**Slide-out rack rail for servers, fitted without tools**

**Who needs it, and why**
- Technicians who service 3U and 4U servers in 19-inch racks. They lose time to screws, and need the whole chassis out in the aisle.
- Sold in pairs. One stock item must serve left and right.

**What it must fit**
- EIA-310 posts: holes 9.5 mm, round or square, 15.875 mm apart; columns 465.1 mm apart; opening 450 mm; posts 2 to 3 mm thick.
- Customers' racks: 620 to 900 mm between the facing sides of front and rear posts.
- Height: one rack unit, 44.45 mm.
- Chassis: 440 mm wide. Each side has four studs (heads 7 mm, 1 mm high; necks 4 mm) at 60, 190, 340 and 472 mm behind the front post, and an M4 thread at 25 mm.

**Targets**
- Runs out at least 480 mm.
- Carries a 35 kg chassis on a pair, right out, without permanent set.
- Fully out, the chassis neither falls nor rolls back until released, under a 250 N push or pull by hand.
- The empty rail stays open while the chassis is fed in.
- Once moving, the loaded chassis needs at most 40 N.
- Finger releases: at most 20 N. Pushing a rail onto its posts: at most 60 N.
- Shut at 0.25 m/s without steel striking steel.
- At most 1.6 kg a rail.

**Duty and environment**
- 500 full strokes; dry indoor air.

**Business**
- 50,000 rails a year.
- Factory cost: at most €9 a rail.

## Design

**Five millimetres a side**

The rack opening is 450 mm and the chassis 440 mm, so whatever travels out with the chassis has 5 mm a side. The 35 kg chassis puts 172 N on each rail, and the hand's 250 N puts 125 N on each.

The shallowest rack is 620 mm, so the members can be about 570 mm long. With only two members, a 480 mm stroke leaves 90 mm of overlap. If the members stayed rigid, the end ball of so short a row would carry about 160 N; with three members and 240 mm rows it carries about 45 N. I take three members: the middle one runs out 280 mm and the inner one 270 mm more, 550 mm in all.

Plain greased slides would be cheaper than balls, but at a friction coefficient of 0.15 a 35 kg chassis needs 343 × 0.15 = 51 N, over the limit before anything binds. So it rolls, on 2 mm balls.

Only the inner and middle members pass the post. The inner web lies against the chassis, from 0 to 1 mm. The middle web stands at 3.8 to 4.8 mm, 0.2 mm inside the post's edge. The outer member stays behind the post. Setting the two stages one above the other would ease the width, but would halve the height of each. In the same folded strip that means about four times the bending stress, some 800 MPa. Instead I nest them, and fold each edge of the middle member into an S, so that one wall gives a raceway above and below. Guide balls on the far side of its ridge stop it from moving sideways.

Right out, the load hangs 296 mm beyond the last outer ball. The middle member's section modulus is about 250 mm³, so 172 × 296 / 250 = 204 MPa. Steel S355 carries that. Extruded aluminium of the same section would see the same stress, more than the 170 MPa guaranteed for 6063-T6, and balls would dent it sooner.

**Out in order, and locked**

The middle member must stay out while the chassis is fed in, or the chassis pushes it back. A sprung detent that holds 125 N a rail also needs 125 N to overcome, far over the 40 N for moving the chassis. So I use a pawl on the middle member. Its hook lets the inner member draw the middle one out. At the end of that stroke a spring turns it 5.5°, its tab drops into a square pocket in the outer member, and the hook lets the inner member run on. Turned by 5.5°, the tab meets the pocket's end on an edge first; once bedded in over 0.94 × 1.3 mm, it bears about 100 MPa at 125 N. On the way back, a pin on the inner member runs under the pawl's foot and lifts the tab out. Springs and pins do all this, not gravity, so the same rail works turned over.

At full stroke a 6.5 mm block on the middle member drops into a 7.3 mm window in a spring leaf on the inner one. That stops the chassis both ways, and a finger on the leaf frees it. Beside the window the leaf keeps 5.7 × 0.5 mm, 44 MPa at 125 N.

With the inner member out, its ball cage could wander back, and every millimetre it lies too deep costs two of rolling stroke. A spring catch therefore holds the cage at the mouth until the chassis returns.

Keyholes in the inner member take the chassis studs, and a second spring leaf drops round the rearmost head. The narrow ends face forward, so a pull on the chassis seats the studs.

**Holding on to the posts**

Stepped pins, 9.2 mm, locate in the 9.5 mm holes and carry the load in shear. At 620 mm between posts the two front pins share 172 × (620 + 274) / 620 = 248 N. On their 4 mm tails that is 10 MPa.

At the rear, two arms snap behind the post's edge, and all three holes can take pins. The same hook won't work in front, where the members fill the opening to 4.8 mm. There the latch passes through the middle hole, between two pins, and its barbs snap over the post's face. Spurs behind the barbs hook into the bracket, so a push on the rail doesn't go through the latch's pivot.

For depth, an extension channel slides by hand under the lips of a support channel, with 348 mm of travel. The latched posts fix the length, so it needs no clamp. A solid bar, 34 × 5 × 505 mm, would weigh 0.67 kg; the folded channel weighs about 0.21 kg, which keeps the rail under its limit.

**Strip, wire and headed pins**

The cost aim decides most of this. The five long sections are roll-formed from coil: S355 strip, 1 mm for the inner and middle members, 1.2 mm for the outer member and the extension, 1.5 mm for the support. Each has one thickness and one section along its length. The raceways are left unhardened. Brackets (1.5 mm), pawl (1.3 mm) and latches (1.2 mm) come from progressive dies, with reliefs where bends end. These steel pieces are zinc plated, enough for dry rooms.

The retainers are stamped from 0.4 mm strip, and the leaves and cage catch from 0.5 mm hard stainless 301. Springs are coiled from 301 wire. Pins, blocks and rivets are cold headed in C10C. The bumper is moulded in NBR, and the buffer on the middle member's tab in hard polyurethane, which a steel edge cuts less easily. The 204 balls are bought.

**Assembly**

Stops that would block nesting are bent up afterwards.
1. Grease the balls into their retainers. Rivet leaves and trip pins to the inner member.
2. Slide the middle member over the cage, bend its tabs, and rivet on the cage catch and the pawl spring's post.
3. Rivet the rear bracket to the extension, and fit pins, springs and latches to both brackets.
4. Rivet the support channel and front bracket to the outer member.
5. Nest the middle member with the outer retainers. Rivet in the stop block and pawl, then stake the ball stops and bend the outer member's rear tab.
6. Slide in the extension and set its catch.
7. Slide in the inner member, press up its drag tab, and stretch on the buffer and the bumper.

**Check against the brief**

The model that follows still lacks changes called for below: stronger strip for the middle member and, unless the buyer's answers make them needless, side play and a cage catch that keeps its tail in. The rail can't be released without them.

- Posts 620 to 900 mm: met. It fits 598 to 935 mm, allowing for the pins to enter.
- Posts 2 to 3 mm thick: met. The rear teeth stand 3.4 mm from the bracket's face, the front barbs 3.5 mm.
- One unit high: met, 43.6 mm over the rear latch.
- Left and right: met by turning the rail over.
- Chassis studs and M4 thread: met by four keyholes, 7.5 mm for the 7 mm heads and 4.2 mm for the 4 mm necks, and a 4.5 mm clearance hole.
- Stroke: met, 550 mm.
- 35 kg without set: to be tested. By calculation the middle member sees 204 MPa and the extension, at 900 mm, about 50 MPa; at the middle member's corners I estimate 315 MPa.
- Holding under 250 N: to be tested as a pair; the tab and leaf stresses above are for half of it on each rail.
- Open while feeding in: met by the pawl, whose tab bears about 100 MPa at 125 N; moving the chassis may take 20 N a rail.
- 40 N to move: to be tested.
- Finger forces: I estimate 5 to 11 N, and 30 to 50 N to push the rear latch on; to be tested.
- Shutting at 0.25 m/s without steel on steel: to be tested. The inner member's end picks the middle member up by its tab, and on bare steel that would be a knock. So a buffer 1 mm thick covers the tab, and the inner member ends 1 mm short of the steel. The pawl is up a good 1 mm before the two meet. The last blow, 0.55 J from 17.5 kg, falls on the bumper, which I expect to take about 0.9 J. If its push rises evenly over 4 mm, it ends at 2 × 0.55 / 0.004 = 275 N. The inner member's edge puts that on 18 × 0.6 mm of the buffer, about 25 MPa; hard polyurethane tears at about 40 MPa. Whether the edge cuts it in 500 strokes has to be tested, and so does the bumper.
- Mass: met. I budget 1.4 kg, and the pieces add up to about 1.16 kg.
- 500 strokes: to be tested. Flexing members crowd the load on the end balls, about 215 N by estimate, which will mark the soft raceways. How deep must be worked out before release; if the marks bring the run over 40 N, the strip must be harder.
- Cost: not costed. Roll forming and soft raceways serve it, but the €9 has to be shown at 50,000 rails a year before release.

Weak spots, of which I accept only the sag and the fine forming:
- The slide is thin. A hard sideways push on an extended chassis causes local yield, and leaning on it can leave a slight set. I can't leave either at that: the slide-rail load tests of IEC 62368-1 push sideways too, and add 1.5 times the chassis's weight over its middle, which brings the middle member to 2.5 × 172 × 296 / 250 = 509 MPa, and it could fold and drop the chassis on someone's feet. That member needs stronger strip, its grade and corner radii to be worked out for both loads and the extended pair put through those tests; it will cost more and be harder to form.
- At its deepest setting the extension overlaps the support by only 122 mm, and the chassis sags by an estimated 1.7 mm.
- The raceway lips are about 0.3 mm deep and need gauging to 0.1 mm. The 0.8 mm corners are tight for S355, so the strip must be ordered for cold forming.
- Little takes up tolerance in the rack's width; posts at its limits must give or be reset, which takes tools. So the rail needs side play, or the buyer must say how far the racks stray; I have no answer yet.
- The out-stops are undamped steel, and the leaf is figured only for a steady 125 N. The blow of a chassis pulled out fast must be worked out, and the stop padded if the leaf can't take it.
- If a chassis fed into a closed rail is then drawn part way out, its release must be pressed before it goes back, or the cage catch's tail meets the post. The catch must be changed to keep its tail in, unless the buyer, still to be asked, settles for a warning on the rail.

design.py (build123d, millimetres) builds the pieces and their assembly, and ends with product, the parts list, where each made piece names the folder of its shop programs. Its other words: bodies: what moves as one, the first standing still; joins: how the copies of a body hold; joints: a tree, each at 0 in the pose drawn; after: joints that move first; stops: copies that meet at the end of a range; couples: gears, screws, belts and cables; followers: pushed along until they touch; springs: their two ends; order: each copy with the way it comes from, and how far; show: about six seconds of the product at work; stands: false if it is held, hung or bolted down; mounted: what a wall, door or bench holds; planet: wheels on a carrier; bends: pressed aside as the other moves; part_of: the larger machine; limbs: a latch, tab or flap that bends as part of its piece; carries: the load of its use; yearly: how many are made in a year; spec: the ratings, loads, sizes and flows of such a product; turn: leaves its place by turning; tools: tool points with their payload. Part 1 of 2:

FILE: design.py
"""Tool-less ball-bearing slide rail for a 19-inch rack, closed. Turned over, it serves the other side.

x runs forward from the back of the front post, y outboard from the chassis's side, z up from the rail's middle.
"""
from math import asin, atan2, cos, degrees, hypot, pi, radians, sin, sqrt, tan

from build123d import *


# Posts to EIA-310: holes 9.5, columns 465.1 apart, opening 450; the chassis is 440 wide
CHASSIS_W, POST_OPENING, POST_COLUMNS, HOLE_PITCH, POST_T = 440, 450, 465.1, 15.875, 3
POST_EDGE, PIN_Y = (POST_OPENING - CHASSIS_W) / 2, (POST_COLUMNS - CHASSIS_W) / 2
SPAN, DEPTH_TRAVEL = 587, 348  # between the flanges: with room for the pins to enter, it fits posts 598 to 935 apart
MIDDLE_TRAVEL, INNER_TRAVEL = 280, 270
GAP, CLEAR = 0.15, 0.2  # where pieces nest, and where they slide

# Members: front end, length, thickness. Closed, the inner and the middle one already stand in the post's opening
HEIGHT, OUTER_L, OUTER_T = 38, 570, 1.2
MIDDLE_X, MIDDLE_L, MIDDLE_T = 2, 560, 1
INNER_X, INNER_T, CORNER_BEND = 2, 1, 0.8
MIDDLE_FACE = POST_EDGE - CLEAR
MIDDLE_Y = MIDDLE_FACE - MIDDLE_T

# Raceways. Load balls and guide balls run on either side of the middle member's ridge, and hold it both ways.
# The inner member is hooked in by its lips, and pushed outboard it slides on the greased cage
# A factory gauges the raceways and picks the balls to leave this play; here all balls have one size
BALL_D, BALL_PLAY, RACE_R, INNER_LIP, MIDDLE_LIP, OUTER_LIP = 2, 0.01, 1.03, 45, 45, 37
ROW_L, BALL_PITCH, GUIDE_PITCH = 240, 6, 12
LUG_L, LUG_W, LUG_H, OUTER_LUG_X = 4, 1, 0.5, -16
SEAT, BALL_Y = BALL_D / 2 + BALL_PLAY, INNER_T + CORNER_BEND
GUIDE_Y = 2 * (MIDDLE_Y - CORNER_BEND) - BALL_Y
OUTER_Y, OUTER_BALL_Z = GUIDE_Y + SEAT, HEIGHT / 2 - OUTER_T - SEAT
INNER_BALL_Z = OUTER_BALL_Z - 2 * SEAT - MIDDLE_T
POCKETS = [(ROW_L / 2 - x, 0) for x in range(0, ROW_L + 1, BALL_PITCH)]
GUIDE_POCKETS = [(way * ((ROW_L - BALL_PITCH) / 2 - x), GUIDE_Y - BALL_Y) for way in (1, -1) for x in range(0, ROW_L // 2, GUIDE_PITCH)]

# Retainers: two strips for the outer rows, and one channel, the cage, for the inner rows
RETAINER_L, RETAINER_T, RETAINER_EDGE, STRIP_W, POCKET_D = ROW_L + 6, 0.4, 0.4, 4.4, 2.1
CAGE_R, CAGE_Y, CAGE_TILT, CAGE_SINK, CAGE_HOLE_D, CAGE_SLIT = 0.2, 3.35, 10, 0.35, 1.9, 1

# End stops
SLIT, CORNER_R, END_PLAY = 1.5, 0.6, 0.5
OUTER_TAB_W, OUTER_TAB_L, MIDDLE_TAB_W, MIDDLE_TAB_L = 16, 6.4, 18, 4.75
FRONT_BLOCK_X, REAR_BLOCK_X, BLOCK_SHANK, BLOCK_D, BLOCK_H, BLOCK_WINDOW = -10, -496, 4, 6.5, 1.4, 7.3
DEPTH_STOP_X, DEPTH_SLOT_W, CATCH_W, CATCH_L, CATCH_STEP, CATCH_ANGLE = -500, 8, 7, 6, 1.2, 25
CAGE_STOP_W, CAGE_STOP_STEP, CAGE_OVERRUN = 5, 0.8, 5
BUMPER_W, BUMPER_T, BUMPER_Y, BUMPER_TAPER, BUMPER_WALL, BUMPER_STRETCH, BUMPER_STROKE = 20, 4, 0.9, 1, 2.5, 1.5, 5
BUFFER_T, BUFFER_Y, BUFFER_STRETCH = 1, 0.2, 0.5
OUTER_TAB_X, MIDDLE_TAB_X = OUTER_TAB_L - OUTER_L, MIDDLE_X - MIDDLE_L + MIDDLE_TAB_L
BUMPER_X, INNER_L = OUTER_TAB_X - 1.5 * OUTER_T, INNER_X - MIDDLE_TAB_X + MIDDLE_T - BUFFER_T
LUG_TO_ROW = LUG_L / 2 + END_PLAY + RETAINER_L / 2  # right out, the outer retainers lie between the lugs with play at both ends
OUTER_ROW_X = OUTER_LUG_X - LUG_TO_ROW - MIDDLE_TRAVEL / 2

# Chassis keyholes, stud leaf and release leaf
KEYHOLES, KEY_D, KEY_W, KEY_L = (-472, -340, -190, -60), 7.5, 4.2, 8  # for studs with heads of 7, 1 high
SCREW_X, SCREW_D = -25, 4.5  # clearance for an ISO metric M4 screw with a wafer head 1 high
LEAF_T, LEAF_R, LEAF_W, LEAF_ROOT, LANE_Z = 0.5, 2, 19, 12, 6
STUD_LEAF_X, STUD_LEAF_L, STUD_LIFT, STUD_FREE, STUD_TIP_L, STUD_TIP_ANGLE = -449.5, 30, 0.8, -2.4, 1.6, 15
RELEASE_PAD, RELEASE_L, RELEASE_HEEL, RELEASE_W, RELEASE_FREE, RELEASE_PRESS = 20, 40, 48, 13, 1, 1.5
RELEASE_TIP, RELEASE_TIP_W, RELEASE_TIP_ANGLE = 6, 8, 12
RELEASE_X = FRONT_BLOCK_X - INNER_TRAVEL + RELEASE_L + (BLOCK_WINDOW - BLOCK_D) / 2
RELEASE_ANGLE = degrees(asin((CAGE_Y - INNER_T - LEAF_T) / RELEASE_HEEL))

# Cage catch, about the lock block: a lip in the middle member's mouth, a root, and an arm of stem, crest and hook
MOUTH_ANGLE, MOUTH_L, ROOT_FRONT, ROOT_REAR, ROOT_Z = 30, 1.4, 9.4, 6, -7
STEM_L, STEM_Z, STEM_TOP, CREST_L, CREST_RISE, CREST_FALL, CREST_PRESS = 9, 7.3, 11, 3.8, 10, 6, 3
HOOK_NECK, HOOK_L, HOOK_Z, HOOK_PLAY, HOOK_REST = 5.2, 9, 4, 0.3, 4
STEM_X = FRONT_BLOCK_X - ROOT_REAR
INNER_ROW_X = STEM_X - END_PLAY - RETAINER_L / 2 - INNER_TRAVEL / 2

# Lock pawl, about its pivot, and its spring
PAWL_X, PAWL_T, PAWL_R, PAWL_HOLE, PAWL_TOP, PAWL_SWING = -526, 1.3, 1.05, 4.2, 5.5, 5.5
PAWL_TAIL, PAWL_TAB_W, PAWL_TAB_L, PAWL_LIFT, PAWL_POCKET = -23, 6, 1.4, 0.4, 6.3
FOOT_X, FOOT_L, FOOT_RISE, FOOT_RAMP = -13.5, 3.5, 2.4, 15
PAWL_NOSE, PAWL_HOOK, PAWL_BITE, PAWL_RAKE = 28, 23.5, 1.5, 25
PAWL_RIVET_D, PAWL_HEAD_D, PAWL_HEAD_H = 4, 6, 0.7
LOOP_X, LOOP_WIRE, LOOP_R, LOOP_PITCH, LOOP_LEGS, LOOP_PRELOAD = -6, 0.7, 2.55, 0.75, (12, 6), 21
PAWL_Y, PAWL_TAB_Z = MIDDLE_Y - CLEAR / 2 - PAWL_T, PAWL_LIFT - BLOCK_WINDOW / 2
PAWL_RIVETS = [(PAWL_X, 0), (PAWL_X + LOOP_X, PAWL_TOP + LOOP_WIRE / 2 + LOOP_R)]

# On the inner member: a springy tab for the pawl's hook, and two trip pins, for the pawl's foot and the catch's crest
DRAG_TAB_Z, DRAG_TAB_W, DRAG_TAB_L, DRAG_TAB_RISE, LOST_MOTION, TRIP_Z, TRIP_D, TRIP_H = -5.65, 3.5, 24.5, 2.1, 7.5, 9, 4, 2.2
DRAG_TAB_X = PAWL_X + PAWL_HOOK - LOST_MOTION - DRAG_TAB_L
TRIP_PINS = [(PAWL_X + FOOT_X, -TRIP_Z), (STEM_X - STEM_L - CREST_L - INNER_TRAVEL, TRIP_Z)]

# Support and extension channel
SUPPORT_X, SUPPORT_L, SUPPORT_T, SUPPORT_R, SUPPORT_LIP = -84.5, 425, 1.5, 1.5, 2.5
EXTENSION_X, EXTENSION_L, EXTENSION_T, EXTENSION_DEPTH, EXTENSION_LIP = -39, 505, 1.2, 5, 1.5
EXTENSION_HOLES, EXTENSION_HOLE_D, EXTENSION_HOLE_Z = (-88, -59), 4.5, 7
SUPPORT_Y = OUTER_Y + OUTER_T
EXTENSION_Y = SUPPORT_Y + SUPPORT_T + CLEAR

# Rivets; their countersinks are 90 degrees
RIVET_D, RIVET_HEAD_D, RIVET_HEAD_H, REAR_RIVETS = 3, 5.2, 0.8, (-539, -527)
SUPPORT_RIVETS, FRONT_RIVETS, RIVET_Z = (-490, -370, -230, -100), (-72, -12), 11
SMALL_D, SMALL_HEAD_D, SMALL_HEAD_H, RIVET_PLAY, SINK_DEPTH, HEAD_EDGE = 2.5, 4.5, 0.8, 0.1, 0.6, 0.2
LEAF_RIVETS = (STUD_LEAF_X + LEAF_ROOT / 2, RELEASE_X + LEAF_ROOT / 2)

# Brackets and their pins
BRACKET_T, BRACKET_R, FLANGE_TOP, LIP_L, NECK_Z, RELIEF_R = 1.5, 1.2, 19.2, 8, 16.8, 0.8
WALL_Y, WALL_TAPER_L, WALL_TAPER_H = 0.9, 3, 1.2
REAR_L, REAR_WALL_X, REAR_WIDE_L = SPAN + SUPPORT_X - SUPPORT_L, 43, 28
REAR_Z = 20.4  # with its latch outside it, the rear bracket keeps within the 43.65 of one EIA-310 unit
FRONT_L, FRONT_WALL_X, FRONT_WIDE_L = 84, -27, 12
NOTCH_X, NOTCH_L, NOTCH_H = -45, 8, 1
LATCH_HOLE_D = 9  # open through the flange's bend
PIN_D, PIN_STEP, PIN_TIP_D, PIN_L, PIN_CHAMFER = 9.2, 4.5, 6.8, 11, 0.6  # for EIA-310 holes of 9.5, round or square
PIN_TAIL_D, PIN_HEAD_D, PIN_HEAD_H, PIN_RINGS, RING_W, RING_D = 4, 6.4, 1.6, (1.5, 2.9), 0.6, 8.7
PIN_THREAD, PIN_THREAD_L, PIN_DRILL_D, PIN_DRILL_L = 4, 6, 3.3, 7.5  # M4 for a transport screw
PIN_HOLE = PIN_TAIL_D + RIVET_PLAY
FOLD, BRACKET_Z, REAR_WEB_Y = BRACKET_R + BRACKET_T, HEIGHT / 2 + GAP + BRACKET_T, EXTENSION_Y - BRACKET_T

# Latches and their lugs, about the pivots
REAR_PIVOT_X, FRONT_PIVOT_X, PIVOT_H = 36, -25, 3.5
PIVOT_D, PIVOT_HOLE, PIVOT_HEAD_D, PIVOT_HEAD_H = 3.3, 3.5, 5.5, 0.8
LATCH_T, LATCH_R, LATCH_PLAY, EAR_X, EAR_TOP, EAR_R = 1.2, 1, 0.3, 4, 3.5, 3
BRIDGE_FRONT, BRIDGE_REAR, BRIDGE_Y, HEEL_X, HEEL_W = -6, -11, 0.5, -17, 5
ARM_BOTTOM, ARM_NECK, ARM_TOP, ARM_STEP_X, ARM_TIP_R = -11.2, -6.8, -4.6, -28, 3
TOOTH_X, TOOTH, VALLEY = -39.4, (-39.9, -0.3), (-48.6, -2.6)  # the teeth stand 0.4 behind a post of 3
ARM_SLOT, ARM_SLOT_L, ARM_SLOT_W = (-9.5, -7.1), 10, 2
TAB_CORNER, TAB_W, TAB_END_W, TAB_L = (-54.7, 5.3), 4.5, 7.5, 9
ARM_LEAN = 33  # the arms' ends lean by this, and their tabs with them, so that the post cams them aside
REAR_LUG_W, JAW_X, FRONT_LUG_W, FRONT_LUG_Z = 9, -10, 7, 4.7
WINDOW_Z, WINDOW_SLIT, JOG_X, JOG_ANGLE = 13.4, 1.8, 5.3, 48
NOSE_TOP, NOSE_L, NOSE_TIP, BARB_Y = 2, 35, (-2, 0), -5.9
SPUR_X, SPUR_L, SPUR_H, FRONT_LUG_HOLE = 17, 3.6, 1.2, 4.1  # the lugs' holes are wide, so that the spurs bear before the pivot does
WIRE_D, COIL_TURNS, COIL_PITCH, LOWER_LEG, UPPER_LEG, PRELOAD = 1.4, 4.5, 1.5, 10, 6.5, 26
BRIDGE_TOP, ARM_ROOT = BRIDGE_Y + LATCH_T, BRIDGE_Y - LATCH_R
REAR_ARM_Z, FRONT_ARM_Z = REAR_Z + CLEAR, FRONT_LUG_Z + BRACKET_T + LATCH_PLAY
COIL_ANGLE = 360 * COIL_TURNS + degrees(asin(PIVOT_H / hypot(BRIDGE_FRONT, BRIDGE_Y)) - atan2(BRIDGE_Y, -BRIDGE_FRONT))
COIL_R, COIL_L = PIVOT_H - WIRE_D / 2, COIL_PITCH * COIL_ANGLE / 360
REAR_COIL_Z = REAR_Z - FOLD - COIL_L / 2
RAIL_Z = REAR_ARM_Z + LATCH_T


# Sheet-metal features

def walk(start, heading, t, path, side=0):
    """Places and headings along a strip t thick. A step of the path is a length or (angle, inside radius)."""
    place = Vector(start) + Vector(0, side * t / 2).rotate(Axis.Z, heading)
    yield place, heading
    for step in path:
        if isinstance(step, tuple):
            angle, r = step
            hand = 1 if angle > 0 else -1
            spoke = Vector(0, -hand * (r + t / 2 - hand * side * t / 2)).rotate(Axis.Z, heading)
            place, heading = place - spoke + spoke.rotate(Axis.Z, angle), heading + angle
        else:
            place += Vector(step, 0).rotate(Axis.Z, heading)
        yield place, heading


def reach(t, path):
    """Where a path that starts along x ends."""
    return list(walk((0, 0), 0, t, path))[-1][0]


def section(start, heading, t, path):
    """The section of a bent strip, from the start of its middle line."""
    left, right = (list(walk(start, heading, t, path, side)) for side in (1, -1))
    with BuildSketch() as sketch:
        with BuildLine():
            for side in (left, right):
                for step, (a, way), (b, _) in zip(path, side, side[1:]):
                    if isinstance(step, tuple):
                        TangentArc(a, b, tangent=Vector(1, 0).rotate(Axis.Z, way))
                    else:
                        Line(a, b)
            for end in (0, -1):
                Line(left[end][0], right[end][0])
        make_face()
    return sketch.sketch


def outline(*corners):
    """A polygon of corners (x, y) or (x, y, radius)."""
    with BuildSketch() as sketch:
        Polygon(*[corner[:2] for corner in corners], align=None)
        for x, y, r in [corner for corner in corners if len(corner) == 3]:
            fillet(sketch.vertices().sort_by_distance((x, y, 0))[0], r)
    return sketch.sketch


def pairs(xs, z):
    return [(x, side * z) for x in xs for side in (1, -1)]


def facing(y, way):
    """A plane along the rail, with its normal along +y or -y."""
    return Plane((0, y, 0), (1, 0, 0), (0, way, 0))


def jog(t, step, angle, r):
    """Two opposite bends that step a strip aside, to the left if step is positive."""
    turn = angle if step > 0 else -angle
    return [(turn, r), (abs(step) - (2 * r + t) * (1 - cos(radians(angle)))) / sin(radians(angle)), (-turn, r)]


def upright(t, length):
    """A tab of this flat length, bent up square."""
    return [(90, t), length - 1.5 * t * pi / 2]


def ramp(t, rise, length):
    """A tab of this flat length, bent up at its root until its tip has risen so far."""
    angle = asin(rise / length)
    return [(degrees(angle), t), length - 1.5 * t * angle]


def stepped(t, step, length):
    """A tab of this flat length, stepped aside."""
    path = jog(t, step, CATCH_ANGLE, t)
    return path + [length - path[1] - 3 * t * radians(CATCH_ANGLE)]


def window(x0, x1, z0, z1, r=CORNER_R):
    return outline((x0, z0, r), (x1, z0, r), (x1, z1, r), (x0, z1, r))


def slit(x, way, width, length):
    """The slit round a tab that has its root at x."""
    with BuildSketch() as sketch:
        with Locations((x + way * (length + SLIT) / 2, 0)):
            RectangleRounded(length + SLIT, width + 2 * SLIT, CORNER_R)
        with Locations((x + way * length / 2, 0)):
            Rectangle(length, width, mode=Mode.SUBTRACT)
    return sketch.sketch


def rolled(x, length, y, t, path, cutouts):
    """A channel that runs back from x, with cutouts in (x, z); the path is its upper half, from the middle of the web at y."""
    with BuildPart() as channel:
        with BuildSketch(Plane.YZ.offset(x)):
            add(section((y + t / 2, 0), 90, t, path))
            mirror(about=Plane.XZ)
        extrude(amount=-length)
        with BuildSketch(facing(y + t, -1)):
            add(cutouts)
        extrude(amount=t, mode=Mode.SUBTRACT)
    return channel.part


def folded(shape, x0, x1, y, z, t, r, way):
    """A side flange with its inner face at z, and its bend from x0 to x1 out of a web at y; it rises way along y."""
    with BuildPart() as flange:
        with BuildSketch(Plane.YZ.offset(x0)):
            add(section((y + t / 2, z - r), 90, t, [(-90 * way, r)]))
        extrude(amount=x1 - x0)
        with BuildSketch(Plane.XY.offset(z)):
            add(shape)
        extrude(amount=t)
    return flange.part


def spring_strip(start, heading, runs, r):
    """A bent spring strip with corners rounded to r; each run is (path, z of its lower edge, z of its upper edge)."""
    with BuildPart() as strip:
        for path, low, high in runs:
            with BuildSketch(Plane.XY.offset(low)):
                add(section(start, heading, LEAF_T, path))
            extrude(amount=high - low)
            *_, (start, heading) = walk(start, heading, LEAF_T, path)
        fillet(strip.edges().filter_by(lambda edge: abs(edge.length - LEAF_T) < 1e-6), r)
    return strip.part


def with_tab(part, x, y, way, t, width, length, path, z=0):
    """The piece with its slit tab bent to the path."""
    with BuildPart() as bent:
        add(part)
        for shape, mode in (([length], Mode.SUBTRACT), (path, Mode.ADD)):
            with BuildSketch(Plane.XY.offset(z)):
                add(section((x, y + t / 2), 90 - 90 * way, t, shape))
            extrude(amount=width / 2, both=True, mode=mode)
    return bent.part


def with_lugs(part, x, t, way):
    """The piece with a ball stop half sheared into its raceways outside (way 1) or inside (way -1) the outer rows."""
    with BuildPart() as staked:
        add(part)
        for depth, mode in ((SEAT, Mode.ADD), (SEAT + t, Mode.SUBTRACT)):
            with Locations(*[(x, BALL_Y, side * (OUTER_BALL_Z + way * depth)) for side in (1, -1)]):
                Box(LUG_L, LUG_W, 2 * LUG_H, mode=mode)
    return staked.part


def countersunk(part, plane, places, shank):
    """The piece with holes for rivets that lie flush in the plane."""
    with BuildPart() as drilled:
        add(part)
        with Locations(plane), Locations(*places):
            CounterSinkHole((shank + RIVET_PLAY) / 2, (shank + RIVET_PLAY) / 2 + SINK_DEPTH, BRACKET_T, 90)
    return drilled.part


# Half sections of the five rolled pieces
HUMP_R = RACE_R + MIDDLE_T + CORNER_BEND
HUMP = degrees(asin((MIDDLE_Y - CORNER_BEND - BALL_Y) / HUMP_R))
OUTER_PATH = [HEIGHT / 2 - OUTER_T - RACE_R, (90, RACE_R), OUTER_Y - RACE_R - BALL_Y, (OUTER_LIP, OUTER_T)]
MIDDLE_PATH = [OUTER_BALL_Z - SEAT + RACE_R - HUMP_R * cos(radians(HUMP)), (90 + HUMP, CORNER_BEND), (-HUMP, RACE_R), (MIDDLE_LIP, RACE_R)]
INNER_PATH = [INNER_BALL_Z - SEAT - INNER_T - CORNER_BEND, (-90, CORNER_BEND), (INNER_LIP, RACE_R)]
SUPPORT_PATH = [HEIGHT / 2 - SUPPORT_T - SUPPORT_R, (-90, SUPPORT_R), EXTENSION_DEPTH + 2 * CLEAR - 2 * SUPPORT_R, (-90, SUPPORT_R), SUPPORT_LIP]
EXTENSION_PATH = [HEIGHT / 2 - SUPPORT_T - CLEAR - EXTENSION_DEPTH / 2, (-180, EXTENSION_DEPTH / 2 - EXTENSION_T), EXTENSION_LIP]

# The extension's catch, and the tab in the middle member's web that ends the cage's run
CATCH, CAGE_STOP = stepped(EXTENSION_T, CATCH_STEP, CATCH_L), stepped(MIDDLE_T, -CAGE_STOP_STEP, CATCH_L)
CATCH_X = DEPTH_STOP_X + DEPTH_TRAVEL + reach(EXTENSION_T, CATCH).X
CAGE_STOP_X = INNER_ROW_X - RETAINER_L / 2 - CAGE_OVERRUN - reach(MIDDLE_T, CAGE_STOP).X

# The cage catch's arm from its root to its hook, and where the hook begins
CATCH_ARM = [STEM_L, (CREST_RISE, LEAF_R), CREST_L, (-CREST_RISE - CREST_FALL, LEAF_R), HOOK_NECK]
HOOK_X = STEM_X - reach(LEAF_T, CATCH_ARM).X


# The slide

def outer_cutouts():
    tail, front, edge = PAWL_X + PAWL_TAIL, REAR_BLOCK_X + BLOCK_D / 2 + MIDDLE_TRAVEL, BLOCK_WINDOW / 2
    rear, pocket = tail - BUMPER_STROKE - SLIT, (tail + MIDDLE_TRAVEL - END_PLAY, tail + MIDDLE_TRAVEL + PAWL_TAB_W + SLIT)
    with BuildSketch() as sketch:
        add(slit(OUTER_TAB_X, -1, OUTER_TAB_W, OUTER_TAB_L))
        add(outline((rear, edge, CORNER_R), (rear, -edge, CORNER_R), (pocket[0], -edge, CLEAR), *[(x, -PAWL_POCKET, CORNER_R) for x in pocket],
                    (pocket[1], -edge, CORNER_R), (front, -edge, BLOCK_D / 2), (front, edge, BLOCK_D / 2)))
    return sketch.sketch

def make_outer_member(staked=True):
    """The stop block and the pawl's tab run in its slot; at the end of that stroke a square pocket takes the tab."""
    part = rolled(0, OUTER_L, OUTER_Y, OUTER_T, OUTER_PATH, outer_cutouts())
    part = countersunk(part, facing(OUTER_Y, -1), pairs(SUPPORT_RIVETS + FRONT_RIVETS, RIVET_Z), RIVET_D)
    if staked:
        part = with_tab(part, OUTER_TAB_X, OUTER_Y, -1, OUTER_T, OUTER_TAB_W, OUTER_TAB_L, upright(OUTER_T, OUTER_TAB_L))
        part = with_lugs(part, OUTER_LUG_X, OUTER_T, 1)
    return part

def middle_cutouts():
    tail, sunk = PAWL_X + PAWL_TAIL, Vector(PAWL_TAIL, PAWL_TAB_Z).rotate(Axis.Z, PAWL_SWING).Y
    with BuildSketch() as sketch:
        add(slit(MIDDLE_TAB_X, -1, MIDDLE_TAB_W, MIDDLE_TAB_L))
        add(window(tail - END_PLAY, tail + PAWL_TAB_W + SLIT, sunk, 0))  # for the pawl's tab, which stops on its lower edge
        add(slit(CAGE_STOP_X, 1, CAGE_STOP_W, CATCH_L))
        add(window(HOOK_X - HOOK_L - SLIT, STEM_X, HOOK_Z - HOOK_PLAY, STEM_TOP + HOOK_PLAY))  # for the cage catch's arm
        add(window(FRONT_BLOCK_X + ROOT_FRONT - CLEAR, MIDDLE_X + SLIT, ROOT_Z - CLEAR / 2, STEM_TOP + CLEAR / 2, CLEAR))  # for its lip
    return sketch.sketch


def make_middle_member(staked=True):
    """Each edge is an S, with a raceway on either side; the rear tab stops the inner member."""
    part = rolled(MIDDLE_X, MIDDLE_L, MIDDLE_Y, MIDDLE_T, MIDDLE_PATH, middle_cutouts())
    part = countersunk(part, facing(MIDDLE_FACE, 1), [(x, -z) for x, z in PAWL_RIVETS], RIVET_D)
    part = countersunk(part, facing(MIDDLE_FACE, 1), [(FRONT_BLOCK_X, 0)], BLOCK_SHANK)
    part = countersunk(part, facing(MIDDLE_Y, -1), [(REAR_BLOCK_X, 0)], BLOCK_SHANK)
    if staked:
        part = with_tab(part, MIDDLE_TAB_X, MIDDLE_Y, -1, MIDDLE_T, MIDDLE_TAB_W, MIDDLE_TAB_L, upright(MIDDLE_T, MIDDLE_TAB_L))
        part = with_tab(part, CAGE_STOP_X, MIDDLE_Y, 1, MIDDLE_T, CAGE_STOP_W, CATCH_L, CAGE_STOP)
        part = with_lugs(part, OUTER_ROW_X - LUG_TO_ROW - MIDDLE_TRAVEL / 2, MIDDLE_T, -1)
    return part


def inner_cutouts():
    heel = RELEASE_X - RELEASE_HEEL
    with BuildSketch() as sketch:
        with Locations(*[(x - KEY_L / 2, 0) for x in KEYHOLES]):
            SlotCenterToCenter(KEY_L, KEY_W)
        with Locations(*[(x - KEY_L, 0) for x in KEYHOLES]):
            Circle(KEY_D / 2)
        with Locations((SCREW_X, 0)):
            Circle(SCREW_D / 2)
        add(window(heel - RELEASE_TIP - SLIT, heel, -RELEASE_TIP_W / 2 - END_PLAY, RELEASE_TIP_W / 2 + END_PLAY))  # for the release leaf's tip
        add(Pos(0, DRAG_TAB_Z) * slit(DRAG_TAB_X, 1, DRAG_TAB_W, DRAG_TAB_L))
    return sketch.sketch


def make_inner_member(staked=True):
    """Hangs on four studs of the chassis. Its rear corners are cut back to find the cage, and a tab drags the middle member out.

    The tab is a ramp: fed in while the middle member is not locked out, it ducks under the pawl's nose and springs up behind the hook.
    """
    with BuildPart() as member:
        add(rolled(INNER_X, INNER_L, 0, INNER_T, INNER_PATH, inner_cutouts()))
        for side in (1, -1):
            split(bisect_by=Plane((INNER_X - INNER_L, INNER_T / 2, side * INNER_PATH[0]), z_dir=(1, -1, -side)))
    part = countersunk(member.part, facing(0, -1), pairs(LEAF_RIVETS, LANE_Z) + TRIP_PINS, SMALL_D)
    return with_tab(part, DRAG_TAB_X, 0, 1, INNER_T, DRAG_TAB_W, DRAG_TAB_L, ramp(INNER_T, DRAG_TAB_RISE, DRAG_TAB_L), DRAG_TAB_Z) if staked else part


def make_outer_retainer():
    """Spaces the load balls and the guide balls of one outer row, about its middle."""
    with BuildPart() as strip:
        with BuildSketch():
            with Locations((0, -POCKET_D / 2 - RETAINER_EDGE)):
                Rectangle(RETAINER_L, STRIP_W, align=(Align.CENTER, Align.MIN))
            with Locations(*POCKETS, *GUIDE_POCKETS):
                Circle(POCKET_D / 2, mode=Mode.SUBTRACT)
        extrude(amount=RETAINER_T / 2, both=True)
    return strip.part


def make_inner_retainer():
    """Its pockets are smaller than the balls, and keep them in the middle member while the inner one is out."""
    seats = Plane((0, BALL_Y, INNER_BALL_Z)).rotated((CAGE_TILT, 0, 0))
    span, drop = CAGE_Y - CAGE_R - BALL_Y, CAGE_SINK + RETAINER_T + CAGE_R
    web = INNER_BALL_Z + (span * sin(radians(CAGE_TILT)) - drop) / cos(radians(CAGE_TILT))
    to_holes = (span - drop * sin(radians(CAGE_TILT))) / cos(radians(CAGE_TILT))
    front, hook = RETAINER_L / 2, HOOK_X - INNER_ROW_X - INNER_TRAVEL / 2
    lane, top, foot = STEM_Z - HOOK_PLAY, STEM_TOP + HOOK_PLAY, HOOK_Z - HOOK_PLAY
    with BuildPart() as cage:
        with BuildSketch(Plane.YZ):
            add(section((CAGE_Y + RETAINER_T / 2, 0), 90, RETAINER_T, [web, (90 + CAGE_TILT, CAGE_R), to_holes + CAGE_HOLE_D / 2 + RETAINER_EDGE]))
        extrude(amount=RETAINER_L / 2, both=True)
        with Locations(seats), Locations(*POCKETS):
            Hole(CAGE_HOLE_D / 2, BALL_D)
        with BuildSketch(facing(MIDDLE_Y, -1)):  # each pocket is slit through the bend
            with Locations(*[(x, web + CAGE_SLIT / 2) for x, _ in POCKETS]):
                SlotOverall(2 * CAGE_SLIT + CLEAR, CAGE_SLIT, rotation=90)
        extrude(amount=MIDDLE_Y - BALL_Y, mode=Mode.SUBTRACT)
        mirror(about=Plane.XY)
        with BuildSketch(facing(MIDDLE_Y, -1)):  # room for the catch's arm, and the notch for its hook
            add(outline((front, lane - 1), (front, top), (hook - HOOK_REST, top, CORNER_R), (hook - HOOK_REST, foot, CORNER_R),
                        (hook + CLEAR, foot, CLEAR), (hook + CLEAR, lane, CLEAR), (front - 2, lane, 2)))
        extrude(amount=MIDDLE_Y - CAGE_Y, mode=Mode.SUBTRACT)
    return cage.part


def make_ball():
    with BuildPart() as ball:
        Sphere(BALL_D / 2)
    return ball.part


def make_lock_pawl():
    """Its hook ties the middle member to the inner one until, right out, its tab drops into the outer member's pocket.

    That locks the middle member out. A trip pin of the returning inner member runs under its foot and lifts the tab; so does a finger on its nose.
    """
    root, tab, roof = PAWL_TAB_Z + PAWL_T + PAWL_R, PAWL_TAIL + PAWL_TAB_W, DRAG_TAB_Z + DRAG_TAB_W / 2 + END_PLAY
    tip, rake = roof - END_PLAY - PAWL_BITE, (END_PLAY + PAWL_BITE) * tan(radians(PAWL_RAKE))
    sole, toe = TRIP_D / 2 - TRIP_Z, tab + SLIT + FOOT_L
    foot = [(tab + SLIT, sole, 1), (toe, sole, 2), (toe + FOOT_RISE / tan(radians(FOOT_RAMP)), sole + FOOT_RISE, 5)]
    hook = [(PAWL_HOOK, roof, CORNER_R), (PAWL_HOOK + rake, tip, CORNER_R), (PAWL_NOSE, tip, 2), (PAWL_NOSE, 1, 2)]
    with BuildPart() as pawl:
        with BuildSketch(facing(PAWL_Y + PAWL_T, -1)):
            add(outline((PAWL_TAIL, root), (tab, root), (tab, root + RELIEF_R, CORNER_R), (tab + SLIT, root + RELIEF_R, CORNER_R),
                        *foot, (PAWL_TOP + 2, roof, 10), *hook, (1, PAWL_TOP, PAWL_TOP), (PAWL_TAIL, PAWL_TOP, 1)))
            Circle(PAWL_HOLE / 2, mode=Mode.SUBTRACT)
        extrude(amount=PAWL_T)
        with BuildSketch(Plane.YZ.offset(PAWL_TAIL)):  # tab
            add(section((PAWL_Y + PAWL_T / 2, root), -90, PAWL_T, [(90, PAWL_R), PAWL_TAB_L]))
        extrude(amount=PAWL_TAB_W)
    return pawl.part


def make_cage_catch():
    """Hooks the cage at the mouth while the inner member is out; at the lock-out a trip pin presses its crest and lets the cage go.

    The hook's tail presses on the back of the cage, so that a pull can't draw it through. The lip leads the release leaf into the mouth.
    """
    lip = reach(LEAF_T, [(MOUTH_ANGLE, LEAF_R), MOUTH_L])
    runs = [([MOUTH_L, (-MOUTH_ANGLE, LEAF_R), ROOT_FRONT + ROOT_REAR], ROOT_Z, STEM_TOP), (CATCH_ARM, STEM_Z, STEM_TOP), ([HOOK_L], HOOK_Z, STEM_TOP)]
    with BuildPart() as catch:
        add(spring_strip(lip + (ROOT_FRONT, -LEAF_T / 2), 180 + MOUTH_ANGLE, runs, CORNER_R / 2))
        with Locations(facing(0, 1)):
            Hole((BLOCK_SHANK + RIVET_PLAY) / 2)
    return catch.part


def leaf(angle, runs, r, hole):
    """A spring leaf that runs back from x = 0 and rises at the angle, with its riveted root in front; each run is (path, width)."""
    (path, width), *others = runs
    runs = [([LEAF_ROOT, (-angle, LEAF_R), *path], width), *others]
    with BuildPart() as spring:
        add(spring_strip((LEAF_ROOT, LEAF_T / 2), 180, [(path, -width / 2, width / 2) for path, width in runs], r))
        with Locations(facing(0, -1)), Locations(*pairs([LEAF_ROOT / 2], LANE_Z)):
            Hole((SMALL_D + RIVET_PLAY) / 2)
        with BuildSketch(facing(0, -1).rotated((0, 0, -angle))):
            add(hole)
        extrude(amount=2 * LEAF_T, both=True, mode=Mode.SUBTRACT)
    return spring.part


def make_stud_leaf():
    """Presses its heel on the web and drops round the head of the rearmost chassis stud; a fingernail lifts its tip."""
    arm = [STUD_LEAF_L, (STUD_LIFT + STUD_TIP_ANGLE, LEAF_R)]
    drop = -reach(LEAF_T, [(-STUD_LIFT, LEAF_R), *arm, (-STUD_TIP_ANGLE, LEAF_R)]).Y / sin(radians(STUD_TIP_ANGLE))
    path = [*arm, drop, (-2 * STUD_TIP_ANGLE, LEAF_R), STUD_TIP_L]
    return leaf(STUD_LIFT, [(path, LEAF_W)], 1.5, Pos(KEYHOLES[0] - STUD_LEAF_X, 0) * Circle(KEY_D / 2))


def make_release_leaf():
    """Presses its heel on the cage. The lock block rides up its tip or its slope and drops into the window, which locks both ways."""
    heel = [RELEASE_HEEL - RELEASE_PAD, (RELEASE_ANGLE + RELEASE_TIP_ANGLE, LEAF_R), SLIT]
    runs = [([RELEASE_PAD], LEAF_W), (heel, RELEASE_W), ([RELEASE_TIP - SLIT], RELEASE_TIP_W)]
    return leaf(RELEASE_ANGLE, runs, 1.2, Pos(-RELEASE_L, 0) * RectangleRounded(BLOCK_WINDOW, BLOCK_WINDOW, 1))


def make_bumper():
    """Stretched over the outer member's tab, at the origin, it reaches to the buffer on the middle member's. Its nose is tapered to take up softly."""
    nose, tail, neck = MIDDLE_TAB_X - 2 * MIDDLE_T - BUFFER_T - BUMPER_X, -OUTER_T / 2 - BUMPER_WALL, BUMPER_T - BUMPER_TAPER
    with BuildPart() as bumper:
        with BuildSketch():
            add(outline((tail, 0, CORNER_R), (nose - BUMPER_T, 0, 2), (nose, BUMPER_TAPER, CORNER_R), (nose, neck, CORNER_R), (nose - BUMPER_T, BUMPER_T, 2),
                        (2 * OUTER_T, BUMPER_T, 2), (OUTER_T, neck, CORNER_R), (tail, neck, CORNER_R)))
        extrude(amount=BUMPER_W / 2, both=True)
        with Locations((0, BUMPER_T / 2)):
            Box(OUTER_T, BUMPER_T, OUTER_TAB_W - BUMPER_STRETCH, mode=Mode.SUBTRACT)
    return bumper.part


def make_buffer():
    """Stretched over the middle member's tab, at the origin, it keeps the inner member's end off the steel. Its back is higher, for the bumper's nose."""
    face, top = MIDDLE_T / 2 + BUFFER_T, MIDDLE_Y - MIDDLE_T - BUFFER_Y
    with BuildPart() as buffer:
        with BuildSketch():
            add(outline((-face, 0), (face, 0), (face, top), (-MIDDLE_T / 2, top), (-MIDDLE_T / 2, top + MIDDLE_T), (-face, top + MIDDLE_T)))
        extrude(amount=MIDDLE_TAB_W / 2 + BUFFER_T, both=True)
        with Locations((0, top / 2)):
            Box(MIDDLE_T, top, MIDDLE_TAB_W - BUFFER_STRETCH, mode=Mode.SUBTRACT)
    return buffer.part


# Depth adjustment and brackets

def support_cutouts():
    with BuildSketch() as sketch:
        with Locations((DEPTH_STOP_X, 0)):
            RectangleRounded(DEPTH_TRAVEL + CATCH_L + SLIT, DEPTH_SLOT_W, CORNER_R / 2, align=(Align.MIN, Align.CENTER))
    return sketch.sketch


def make_support_channel():
    part = rolled(SUPPORT_X, SUPPORT_L, SUPPORT_Y, SUPPORT_T, SUPPORT_PATH, support_cutouts())
    return countersunk(part, facing(SUPPORT_Y + SUPPORT_T, 1), pairs(SUPPORT_RIVETS, RIVET_Z), RIVET_D)


def extension_cutouts():
    with BuildSketch() as sketch:
        add(slit(CATCH_X, -1, CATCH_W, CATCH_L))
        for xs, d in ((EXTENSION_HOLES, EXTENSION_HOLE_D), (REAR_RIVETS, RIVET_D + RIVET_PLAY)):
            with Locations(*pairs(xs, EXTENSION_HOLE_Z)):
                Circle(d / 2)
    return sketch.sketch


def make_extension_channel(staked=True):
    """Its catch runs in the support channel's slot."""
    part = rolled(EXTENSION_X, EXTENSION_L, EXTENSION_Y, EXTENSION_T, EXTENSION_PATH, extension_cutouts())
    return with_tab(part, CATCH_X, EXTENSION_Y, -1, EXTENSION_T, CATCH_W, CATCH_L, CATCH) if staked else part


def wall(x0, x1, y, *notch):
    """A bracket's wall, which wraps the outer member."""
    shape = outline((x0, y - BRACKET_R), (x0, WALL_Y, 1), *notch, (x1 - WALL_TAPER_L, WALL_Y, 3), (x1, WALL_Y + WALL_TAPER_H, 1), (x1, y - BRACKET_R))
    return folded(shape, x0, x1, y, BRACKET_Z - BRACKET_T, BRACKET_T, BRACKET_R, -1)


def lug(x, y, z, width, *rear):
    """A bracket's lug for a pivot at x; rear: the corners of its rear edge."""
    root = BRACKET_R - PIVOT_H
    shape = Pos(x, y + BRACKET_T + PIVOT_H) * outline((-width / 2, root), (width / 2, root), (width / 2, EAR_TOP, EAR_R), *rear)
    return folded(shape, x - width / 2, x + width / 2, y, z, BRACKET_T, BRACKET_R, 1)

def make_rear_bracket():
    """Origin on the face that meets the rear post. The latch's bridge rests under the jaws of its lugs."""
    edge, lug0, lug1 = BRACKET_Z - FOLD, REAR_PIVOT_X - REAR_LUG_W / 2, REAR_PIVOT_X + REAR_LUG_W / 2
    with BuildPart() as bracket:
        with BuildSketch(facing(EXTENSION_Y, -1)):  # web
            add(outline((FOLD, 0), (FOLD, REAR_Z), (REAR_WIDE_L, REAR_Z, 2), (REAR_WIDE_L, NECK_Z, 1), (lug0, NECK_Z, RELIEF_R), (lug0, REAR_Z - FOLD),
                        (lug1, REAR_Z - FOLD), (lug1, NECK_Z, RELIEF_R), (REAR_WALL_X, NECK_Z, RELIEF_R), (REAR_WALL_X, edge), (REAR_L, edge), (REAR_L, 0)))
        extrude(amount=BRACKET_T)
        with BuildSketch():  # flange and lip
            add(section((FOLD, REAR_WEB_Y + BRACKET_T / 2), 180, BRACKET_T, [(-90, BRACKET_R), FLANGE_TOP - REAR_WEB_Y - 2 * FOLD, (-90, BRACKET_R), LIP_L - FOLD]))
        extrude(amount=REAR_Z)
        add(wall(REAR_WALL_X, REAR_L, REAR_WEB_Y))
        add(lug(REAR_PIVOT_X, REAR_WEB_Y, REAR_Z - BRACKET_T, REAR_LUG_W, (JAW_X, EAR_TOP, RELIEF_R), (JAW_X, BRIDGE_TOP, RELIEF_R), (-REAR_LUG_W / 2, BRIDGE_TOP, RELIEF_R)))
        mirror(about=Plane.XY)
        with Locations((REAR_PIVOT_X, EXTENSION_Y + PIVOT_H)):
            Hole(PIVOT_HOLE / 2)
        with Locations(Plane.YZ), Locations((PIN_Y, 0)), GridLocations(0, HOLE_PITCH, 1, 3):
            Hole(PIN_HOLE / 2, FOLD)
    return countersunk(bracket.part, facing(REAR_WEB_Y, -1), pairs([SPAN + x for x in REAR_RIVETS], EXTENSION_HOLE_Z), RIVET_D)

def make_front_bracket():
    """Origin on the face that meets the front post. The latch's lugs are bent up out of two windows, and its spurs drop into a third."""
    edge, face, lug0, lug1 = BRACKET_Z - FOLD, SUPPORT_Y + BRACKET_T, FRONT_PIVOT_X - FRONT_LUG_W / 2, FRONT_PIVOT_X + FRONT_LUG_W / 2
    root, relief = FRONT_LUG_Z - BRACKET_R, FRONT_LUG_Z - BRACKET_R - BRACKET_T / 2 - GAP
    tail_x, tail_z = FRONT_PIVOT_X + BRIDGE_REAR - 1, FRONT_ARM_Z - 1
    spur_x, spur_z = FRONT_PIVOT_X + SPUR_X, LATCH_T + LATCH_PLAY / 2 + CORNER_R
    notch = [(NOTCH_X + along * NOTCH_L, WALL_Y + up * NOTCH_H, 1) for along, up in ((-0.5, 0), (-0.25, 1), (0.25, 1), (0.5, 0))]
    with BuildPart() as bracket:
        with BuildSketch(facing(face, -1)):  # web and window
            add(outline((-FOLD, 0), (-FOLD, BRACKET_Z), (-FRONT_WIDE_L, BRACKET_Z, 2), (-FRONT_WIDE_L, NECK_Z, 1), (FRONT_WALL_X, NECK_Z, RELIEF_R),
                        (FRONT_WALL_X, edge), (-FRONT_L, edge), (-FRONT_L, 0)))
            add(outline((lug0, root), (lug1, root), (lug1, relief, RELIEF_R), (lug1 + WINDOW_SLIT, relief, RELIEF_R), (lug1 + WINDOW_SLIT, WINDOW_Z, 1),
                        (tail_x, WINDOW_Z, 1), (tail_x, tail_z, 1), (lug0 - WINDOW_SLIT, tail_z, RELIEF_R), (lug0 - WINDOW_SLIT, relief, RELIEF_R),
                        (lug0, relief, RELIEF_R)), mode=Mode.SUBTRACT)
            add(window(spur_x - SPUR_L - SLIT, spur_x + LATCH_PLAY, -spur_z, spur_z), mode=Mode.SUBTRACT)
        extrude(amount=BRACKET_T)
        with BuildSketch():  # flange
            add(section((-FOLD, SUPPORT_Y + BRACKET_T / 2), 0, BRACKET_T, [(90, BRACKET_R), FLANGE_TOP - SUPPORT_Y - FOLD]))
        extrude(amount=BRACKET_Z)
        fillet(bracket.edges().filter_by(Axis.X).group_by(Axis.Y)[-1].sort_by(Axis.Z)[-1], 1.5)
        add(wall(-FRONT_L, FRONT_WALL_X, SUPPORT_Y, *notch))
        add(lug(FRONT_PIVOT_X, SUPPORT_Y, FRONT_LUG_Z, FRONT_LUG_W, (-FRONT_LUG_W / 2, EAR_TOP, EAR_R)))
        mirror(about=Plane.XY)
        with Locations((FRONT_PIVOT_X, face + PIVOT_H)):
            Hole(FRONT_LUG_HOLE / 2)
        with Locations(Plane.YZ), Locations(*pairs([PIN_Y], HOLE_PITCH)):
            Hole(PIN_HOLE / 2, FOLD)
        with BuildSketch(Plane.YZ):  # hole for the latch's nose
            with Locations((PIN_Y / 2, 0)):
                SlotCenterToCenter(PIN_Y, LATCH_HOLE_D)
        extrude(amount=-FOLD - BRACKET_T, mode=Mode.SUBTRACT)
    return countersunk(bracket.part, facing(face, 1), pairs(FRONT_RIVETS, RIVET_Z), RIVET_D)


# Latches

EAR = [(EAR_X, EAR_TOP, EAR_R), (-EAR_X, EAR_TOP, EAR_R), (-EAR_X, ARM_ROOT - 0.7, CORNER_R), (BRIDGE_FRONT, ARM_ROOT - 0.7, CORNER_R),
       (BRIDGE_FRONT, ARM_ROOT), (BRIDGE_REAR, ARM_ROOT)]


def make_rear_latch():
    """Two arms whose teeth snap behind the rear post; the bridge's two heels end their swing with the finger tabs clear of its edge."""
    edge, pad = REAR_ARM_Z - LATCH_R, Plane(TAB_CORNER).rotated((0, 0, -ARM_LEAN))
    root = [tuple(pad.from_local_coords((x, -LATCH_T - LATCH_R)))[:2] for x in (TAB_W, 0)]
    toe = TAB_CORNER[0] - (TAB_CORNER[1] - ARM_BOTTOM) * tan(radians(ARM_LEAN))
    with BuildSketch() as arm:
        add(outline(*EAR, (BRIDGE_REAR, ARM_TOP, 1.5), (ARM_STEP_X, ARM_TOP, 1), (ARM_STEP_X, ARM_NECK, RELIEF_R), (TOOTH_X, ARM_NECK, CLEAR),
                    (*TOOTH, CORNER_R), (*VALLEY, 1), *root, (toe, ARM_BOTTOM, ARM_TIP_R), (EAR_X, ARM_BOTTOM, 1)))
        with Locations(ARM_SLOT):
            SlotOverall(ARM_SLOT_L, ARM_SLOT_W, mode=Mode.SUBTRACT)
    with BuildPart() as tab:  # finger tab and its bend
        with BuildSketch(Plane.YZ):
            add(section((-LATCH_T / 2, edge), 90, LATCH_T, [(90, LATCH_R)]))
        extrude(amount=TAB_W)
        with BuildSketch(facing(0, -1)):
            add(outline((0, edge), (0, edge - TAB_L, 1.5), (TAB_END_W, edge - TAB_L, 1.5), (TAB_END_W, edge - TAB_L / 2, 2), (TAB_W, edge - 1, 1), (TAB_W, edge)))
        extrude(amount=LATCH_T)
    with BuildPart() as latch:
        with BuildSketch(facing(BRIDGE_TOP, -1)):  # bridge and heels
            add(outline((BRIDGE_FRONT, 0), (BRIDGE_FRONT, edge), (BRIDGE_REAR, edge), (BRIDGE_REAR, NECK_Z, RELIEF_R), (HEEL_X, NECK_Z, 1.5),
                        (HEEL_X, NECK_Z - HEEL_W, 1.5), (BRIDGE_REAR, NECK_Z - HEEL_W, 1.5), (BRIDGE_REAR, 0)))
        extrude(amount=LATCH_T)
        add(folded(arm.sketch, BRIDGE_REAR, BRIDGE_FRONT, BRIDGE_Y, REAR_ARM_Z, LATCH_T, LATCH_R, -1))
        add(pad.location * tab.part)
        add(countersunk(latch.part, Plane.XY.offset(REAR_ARM_Z + LATCH_T), [(0, 0)], SMALL_D), mode=Mode.REPLACE)
        mirror(about=Plane.XY)
    return latch.part


def make_front_latch():
    """A wishbone whose two barbs pass the post's middle hole side by side and snap over its face.

    Behind each barb, and in line with it, a spur hooks into the bracket: a push on the rail neither turns the latch nor loads its arms.
    """
    path = jog(LATCH_T, LATCH_PLAY / 2 - FRONT_ARM_Z, JOG_ANGLE, LATCH_R)
    nose, barb = JOG_X + reach(LATCH_T, path).X, POST_T + END_PLAY - FRONT_PIVOT_X
    spur = [(SPUR_X + along * SPUR_L, -PIVOT_H - down * SPUR_H, CLEAR) for along, down in ((-1, 0), (-1, 1), (0, 1), (0, 0))]
    arm = outline(*EAR, (BRIDGE_REAR, CORNER_R - PIVOT_H, CORNER_R), (-EAR_X, -PIVOT_H), (JOG_X, -PIVOT_H), (JOG_X, NOSE_TOP), (EAR_X + 1, NOSE_TOP))
    with BuildPart() as latch:
        with Locations((BRIDGE_REAR, BRIDGE_Y)):  # bridge
            Box(BRIDGE_FRONT - BRIDGE_REAR, LATCH_T, FRONT_ARM_Z - LATCH_R, align=Align.MIN)
        add(folded(arm, BRIDGE_REAR, BRIDGE_FRONT, BRIDGE_Y, FRONT_ARM_Z, LATCH_T, LATCH_R, -1))
        with BuildSketch(facing(NOSE_TOP, -1)):  # jog to the middle
            add(section((JOG_X, FRONT_ARM_Z + LATCH_T / 2), 0, LATCH_T, path))
        extrude(amount=NOSE_TOP + PIVOT_H)
        with BuildSketch(Plane.XY.offset(LATCH_PLAY / 2)):  # nose, spur, barb and ramp
            add(outline((nose, NOSE_TOP), (nose, -PIVOT_H), *spur, (barb, -PIVOT_H, CORNER_R / 2), (barb, BARB_Y, CORNER_R / 2),
                        *[(NOSE_L, y, 1) for y in NOSE_TIP], (barb - 2, NOSE_TOP, 3)))
        extrude(amount=LATCH_T)
        mirror(about=Plane.XY)
        with Locations((0, 0, FRONT_ARM_Z)):
            Hole(PIVOT_HOLE / 2, 2 * LATCH_T)
    return countersunk(latch.part, Plane.YX.offset(FRONT_ARM_Z + LATCH_T), [(0, 0)], SMALL_D)


def coiled(wire, r, pitch, angle, legs):
    """A torsion spring about z, whose lower leg points along -x."""
    length = pitch * angle / 360
    coil = Helix(pitch, length, r, center=(0, 0, -length / 2)).rotate(Axis.Z, -90)
    with BuildPart() as spring:
        with BuildSketch(Plane(coil @ 0, z_dir=(1, 0, 0))):
            Circle(wire / 2)
        sweep(path=coil, is_frenet=True)
        for end, leg in zip(spring.faces().filter_by(GeomType.PLANE).sort_by(Axis.Z), legs):
            extrude(end, leg)
    return spring.part


def make_torsion_spring():
    """One leg lies on the bracket, the other under the latch's bridge."""
    return coiled(WIRE_D, COIL_R, COIL_PITCH, COIL_ANGLE, (LOWER_LEG, UPPER_LEG))


def make_pawl_spring():
    """One loop on a rivet of its own: the long leg presses the pawl's tail down, the short one bears over its pivot."""
    return coiled(LOOP_WIRE, LOOP_R, LOOP_PITCH, 360, LOOP_LEGS)


# Rivets and pins as set, by their (radius, z) corners from the tail

def revolved(profile):
    with BuildPart() as piece:
        with BuildSketch(Plane.XZ):
            add(outline((0, profile[0][1]), *profile, (0, profile[-1][1])))
        revolve(axis=Axis.Z)
    return piece.part


def flush(d, z=0, way=1):
    """A rivet's end as it fills its countersink in the face at z."""
    depth = SINK_DEPTH + RIVET_PLAY / 2
    return [(d / 2 + depth, z), (d / 2, z + way * depth)][::way]


def headed(shank, d, z, h):
    return [(shank / 2, z), (d / 2, z), (d / 2, z + h - HEAD_EDGE), (d / 2 - HEAD_EDGE, z + h)]


def shouldered(tail, grip, shoulder, length, d, h):
    """A shoulder rivet, set flush in a sheet as thick as the grip."""
    return flush(tail) + [(tail / 2, grip), (shoulder / 2, grip)] + headed(shoulder, d, length, h)


def pivot(length):
    return shouldered(SMALL_D, LATCH_T, PIVOT_D, length, PIVOT_HEAD_D, PIVOT_HEAD_H)


FLUSH_RIVET = flush(RIVET_D) + flush(RIVET_D, OUTER_T + SUPPORT_T, -1)
BRACKET_RIVET = flush(RIVET_D) + headed(RIVET_D, RIVET_HEAD_D, BRACKET_T + EXTENSION_T, RIVET_HEAD_H)
SMALL_RIVET = flush(SMALL_D) + headed(SMALL_D, SMALL_HEAD_D, INNER_T + LEAF_T, SMALL_HEAD_H)
STOP_BLOCK = flush(BLOCK_SHANK) + headed(BLOCK_SHANK, BLOCK_D, MIDDLE_T, BLOCK_H)
LOCK_BLOCK = flush(BLOCK_SHANK) + headed(BLOCK_SHANK, BLOCK_D, MIDDLE_T + LEAF_T, BLOCK_H - LEAF_T)
TRIP_PIN = flush(SMALL_D) + headed(SMALL_D, TRIP_D, INNER_T, TRIP_H)
PAWL_RIVET = shouldered(RIVET_D, MIDDLE_T, PAWL_RIVET_D, MIDDLE_T + PAWL_T + CLEAR, PAWL_HEAD_D, PAWL_HEAD_H)
PIVOT_RIVET = pivot(REAR_ARM_Z + LATCH_T - REAR_COIL_Z + (COIL_L + WIRE_D + LATCH_PLAY) / 2)
PIVOT_PIN = pivot(2 * (FRONT_ARM_Z + LATCH_T) + LATCH_PLAY / 2)
PIN = [(PIN_TAIL_D / 2, -BRACKET_T - PIN_HEAD_H), (PIN_HEAD_D / 2, -BRACKET_T - PIN_CHAMFER), (PIN_HEAD_D / 2, -BRACKET_T), (PIN_TAIL_D / 2, -BRACKET_T),
       (PIN_TAIL_D / 2, 0), (PIN_D / 2, 0), (PIN_D / 2, PIN_STEP - PIN_CHAMFER), (PIN_TIP_D / 2, PIN_STEP + PIN_CHAMFER),
       (PIN_TIP_D / 2, PIN_L - PIN_CHAMFER), (PIN_TIP_D / 2 - PIN_CHAMFER, PIN_L)]


def make_flush_rivet():
    return revolved(FLUSH_RIVET)


def make_bracket_rivet():
    return revolved(BRACKET_RIVET)


def make_small_rivet():
    return revolved(SMALL_RIVET)


def make_stop_block():
    return revolved(STOP_BLOCK)


def make_lock_block():
    return revolved(LOCK_BLOCK)


def make_trip_pin():
    return revolved(TRIP_PIN)


def make_pawl_rivet():
    return revolved(PAWL_RIVET)


def make_pivot_rivet():
    return revolved(PIVOT_RIVET)


def make_pivot_pin():
    return revolved(PIVOT_PIN)


def make_pin(profile=PIN):
    """A stepped, ringed locating pin, with its shoulder on z = 0."""
    with BuildPart() as pin:
        add(revolved(profile))
        with BuildSketch(*[Plane.XY.offset(z) for z in PIN_RINGS]):
            Circle(PIN_D)
            Circle(RING_D / 2, mode=Mode.SUBTRACT)
        extrude(amount=RING_W / 2, both=True, mode=Mode.SUBTRACT)
        with Locations((0, 0, PIN_L)):
            CounterBoreHole(PIN_DRILL_D / 2, PIN_THREAD / 2, PIN_THREAD_L, PIN_DRILL_L)
    return pin.part


def at(x=0, y=0, z=0):
    """A place in the rail, which stands with its lowest point on z = 0."""
    return Vector(x, y, RAIL_Z + z)


REAR_PIVOT, FRONT_PIVOT = at(REAR_PIVOT_X - SPAN, EXTENSION_Y + PIVOT_H), at(FRONT_PIVOT_X, SUPPORT_Y + BRACKET_T + PIVOT_H)
COILS = [REAR_PIVOT + (0, 0, REAR_COIL_Z), REAR_PIVOT - (0, 0, REAR_COIL_Z), FRONT_PIVOT]
ROWS = [at(x, BALL_Y, side * z) for x, z in ((OUTER_ROW_X, OUTER_BALL_Z), (INNER_ROW_X, INNER_BALL_Z)) for side in (1, -1)]
BALLS = [[row + pocket for pocket in POCKETS + GUIDE_POCKETS * (n < 2)] for n, row in enumerate(ROWS)]
LOOP = at(PAWL_RIVETS[1][0], PAWL_Y + PAWL_T / 2, PAWL_RIVETS[1][1])
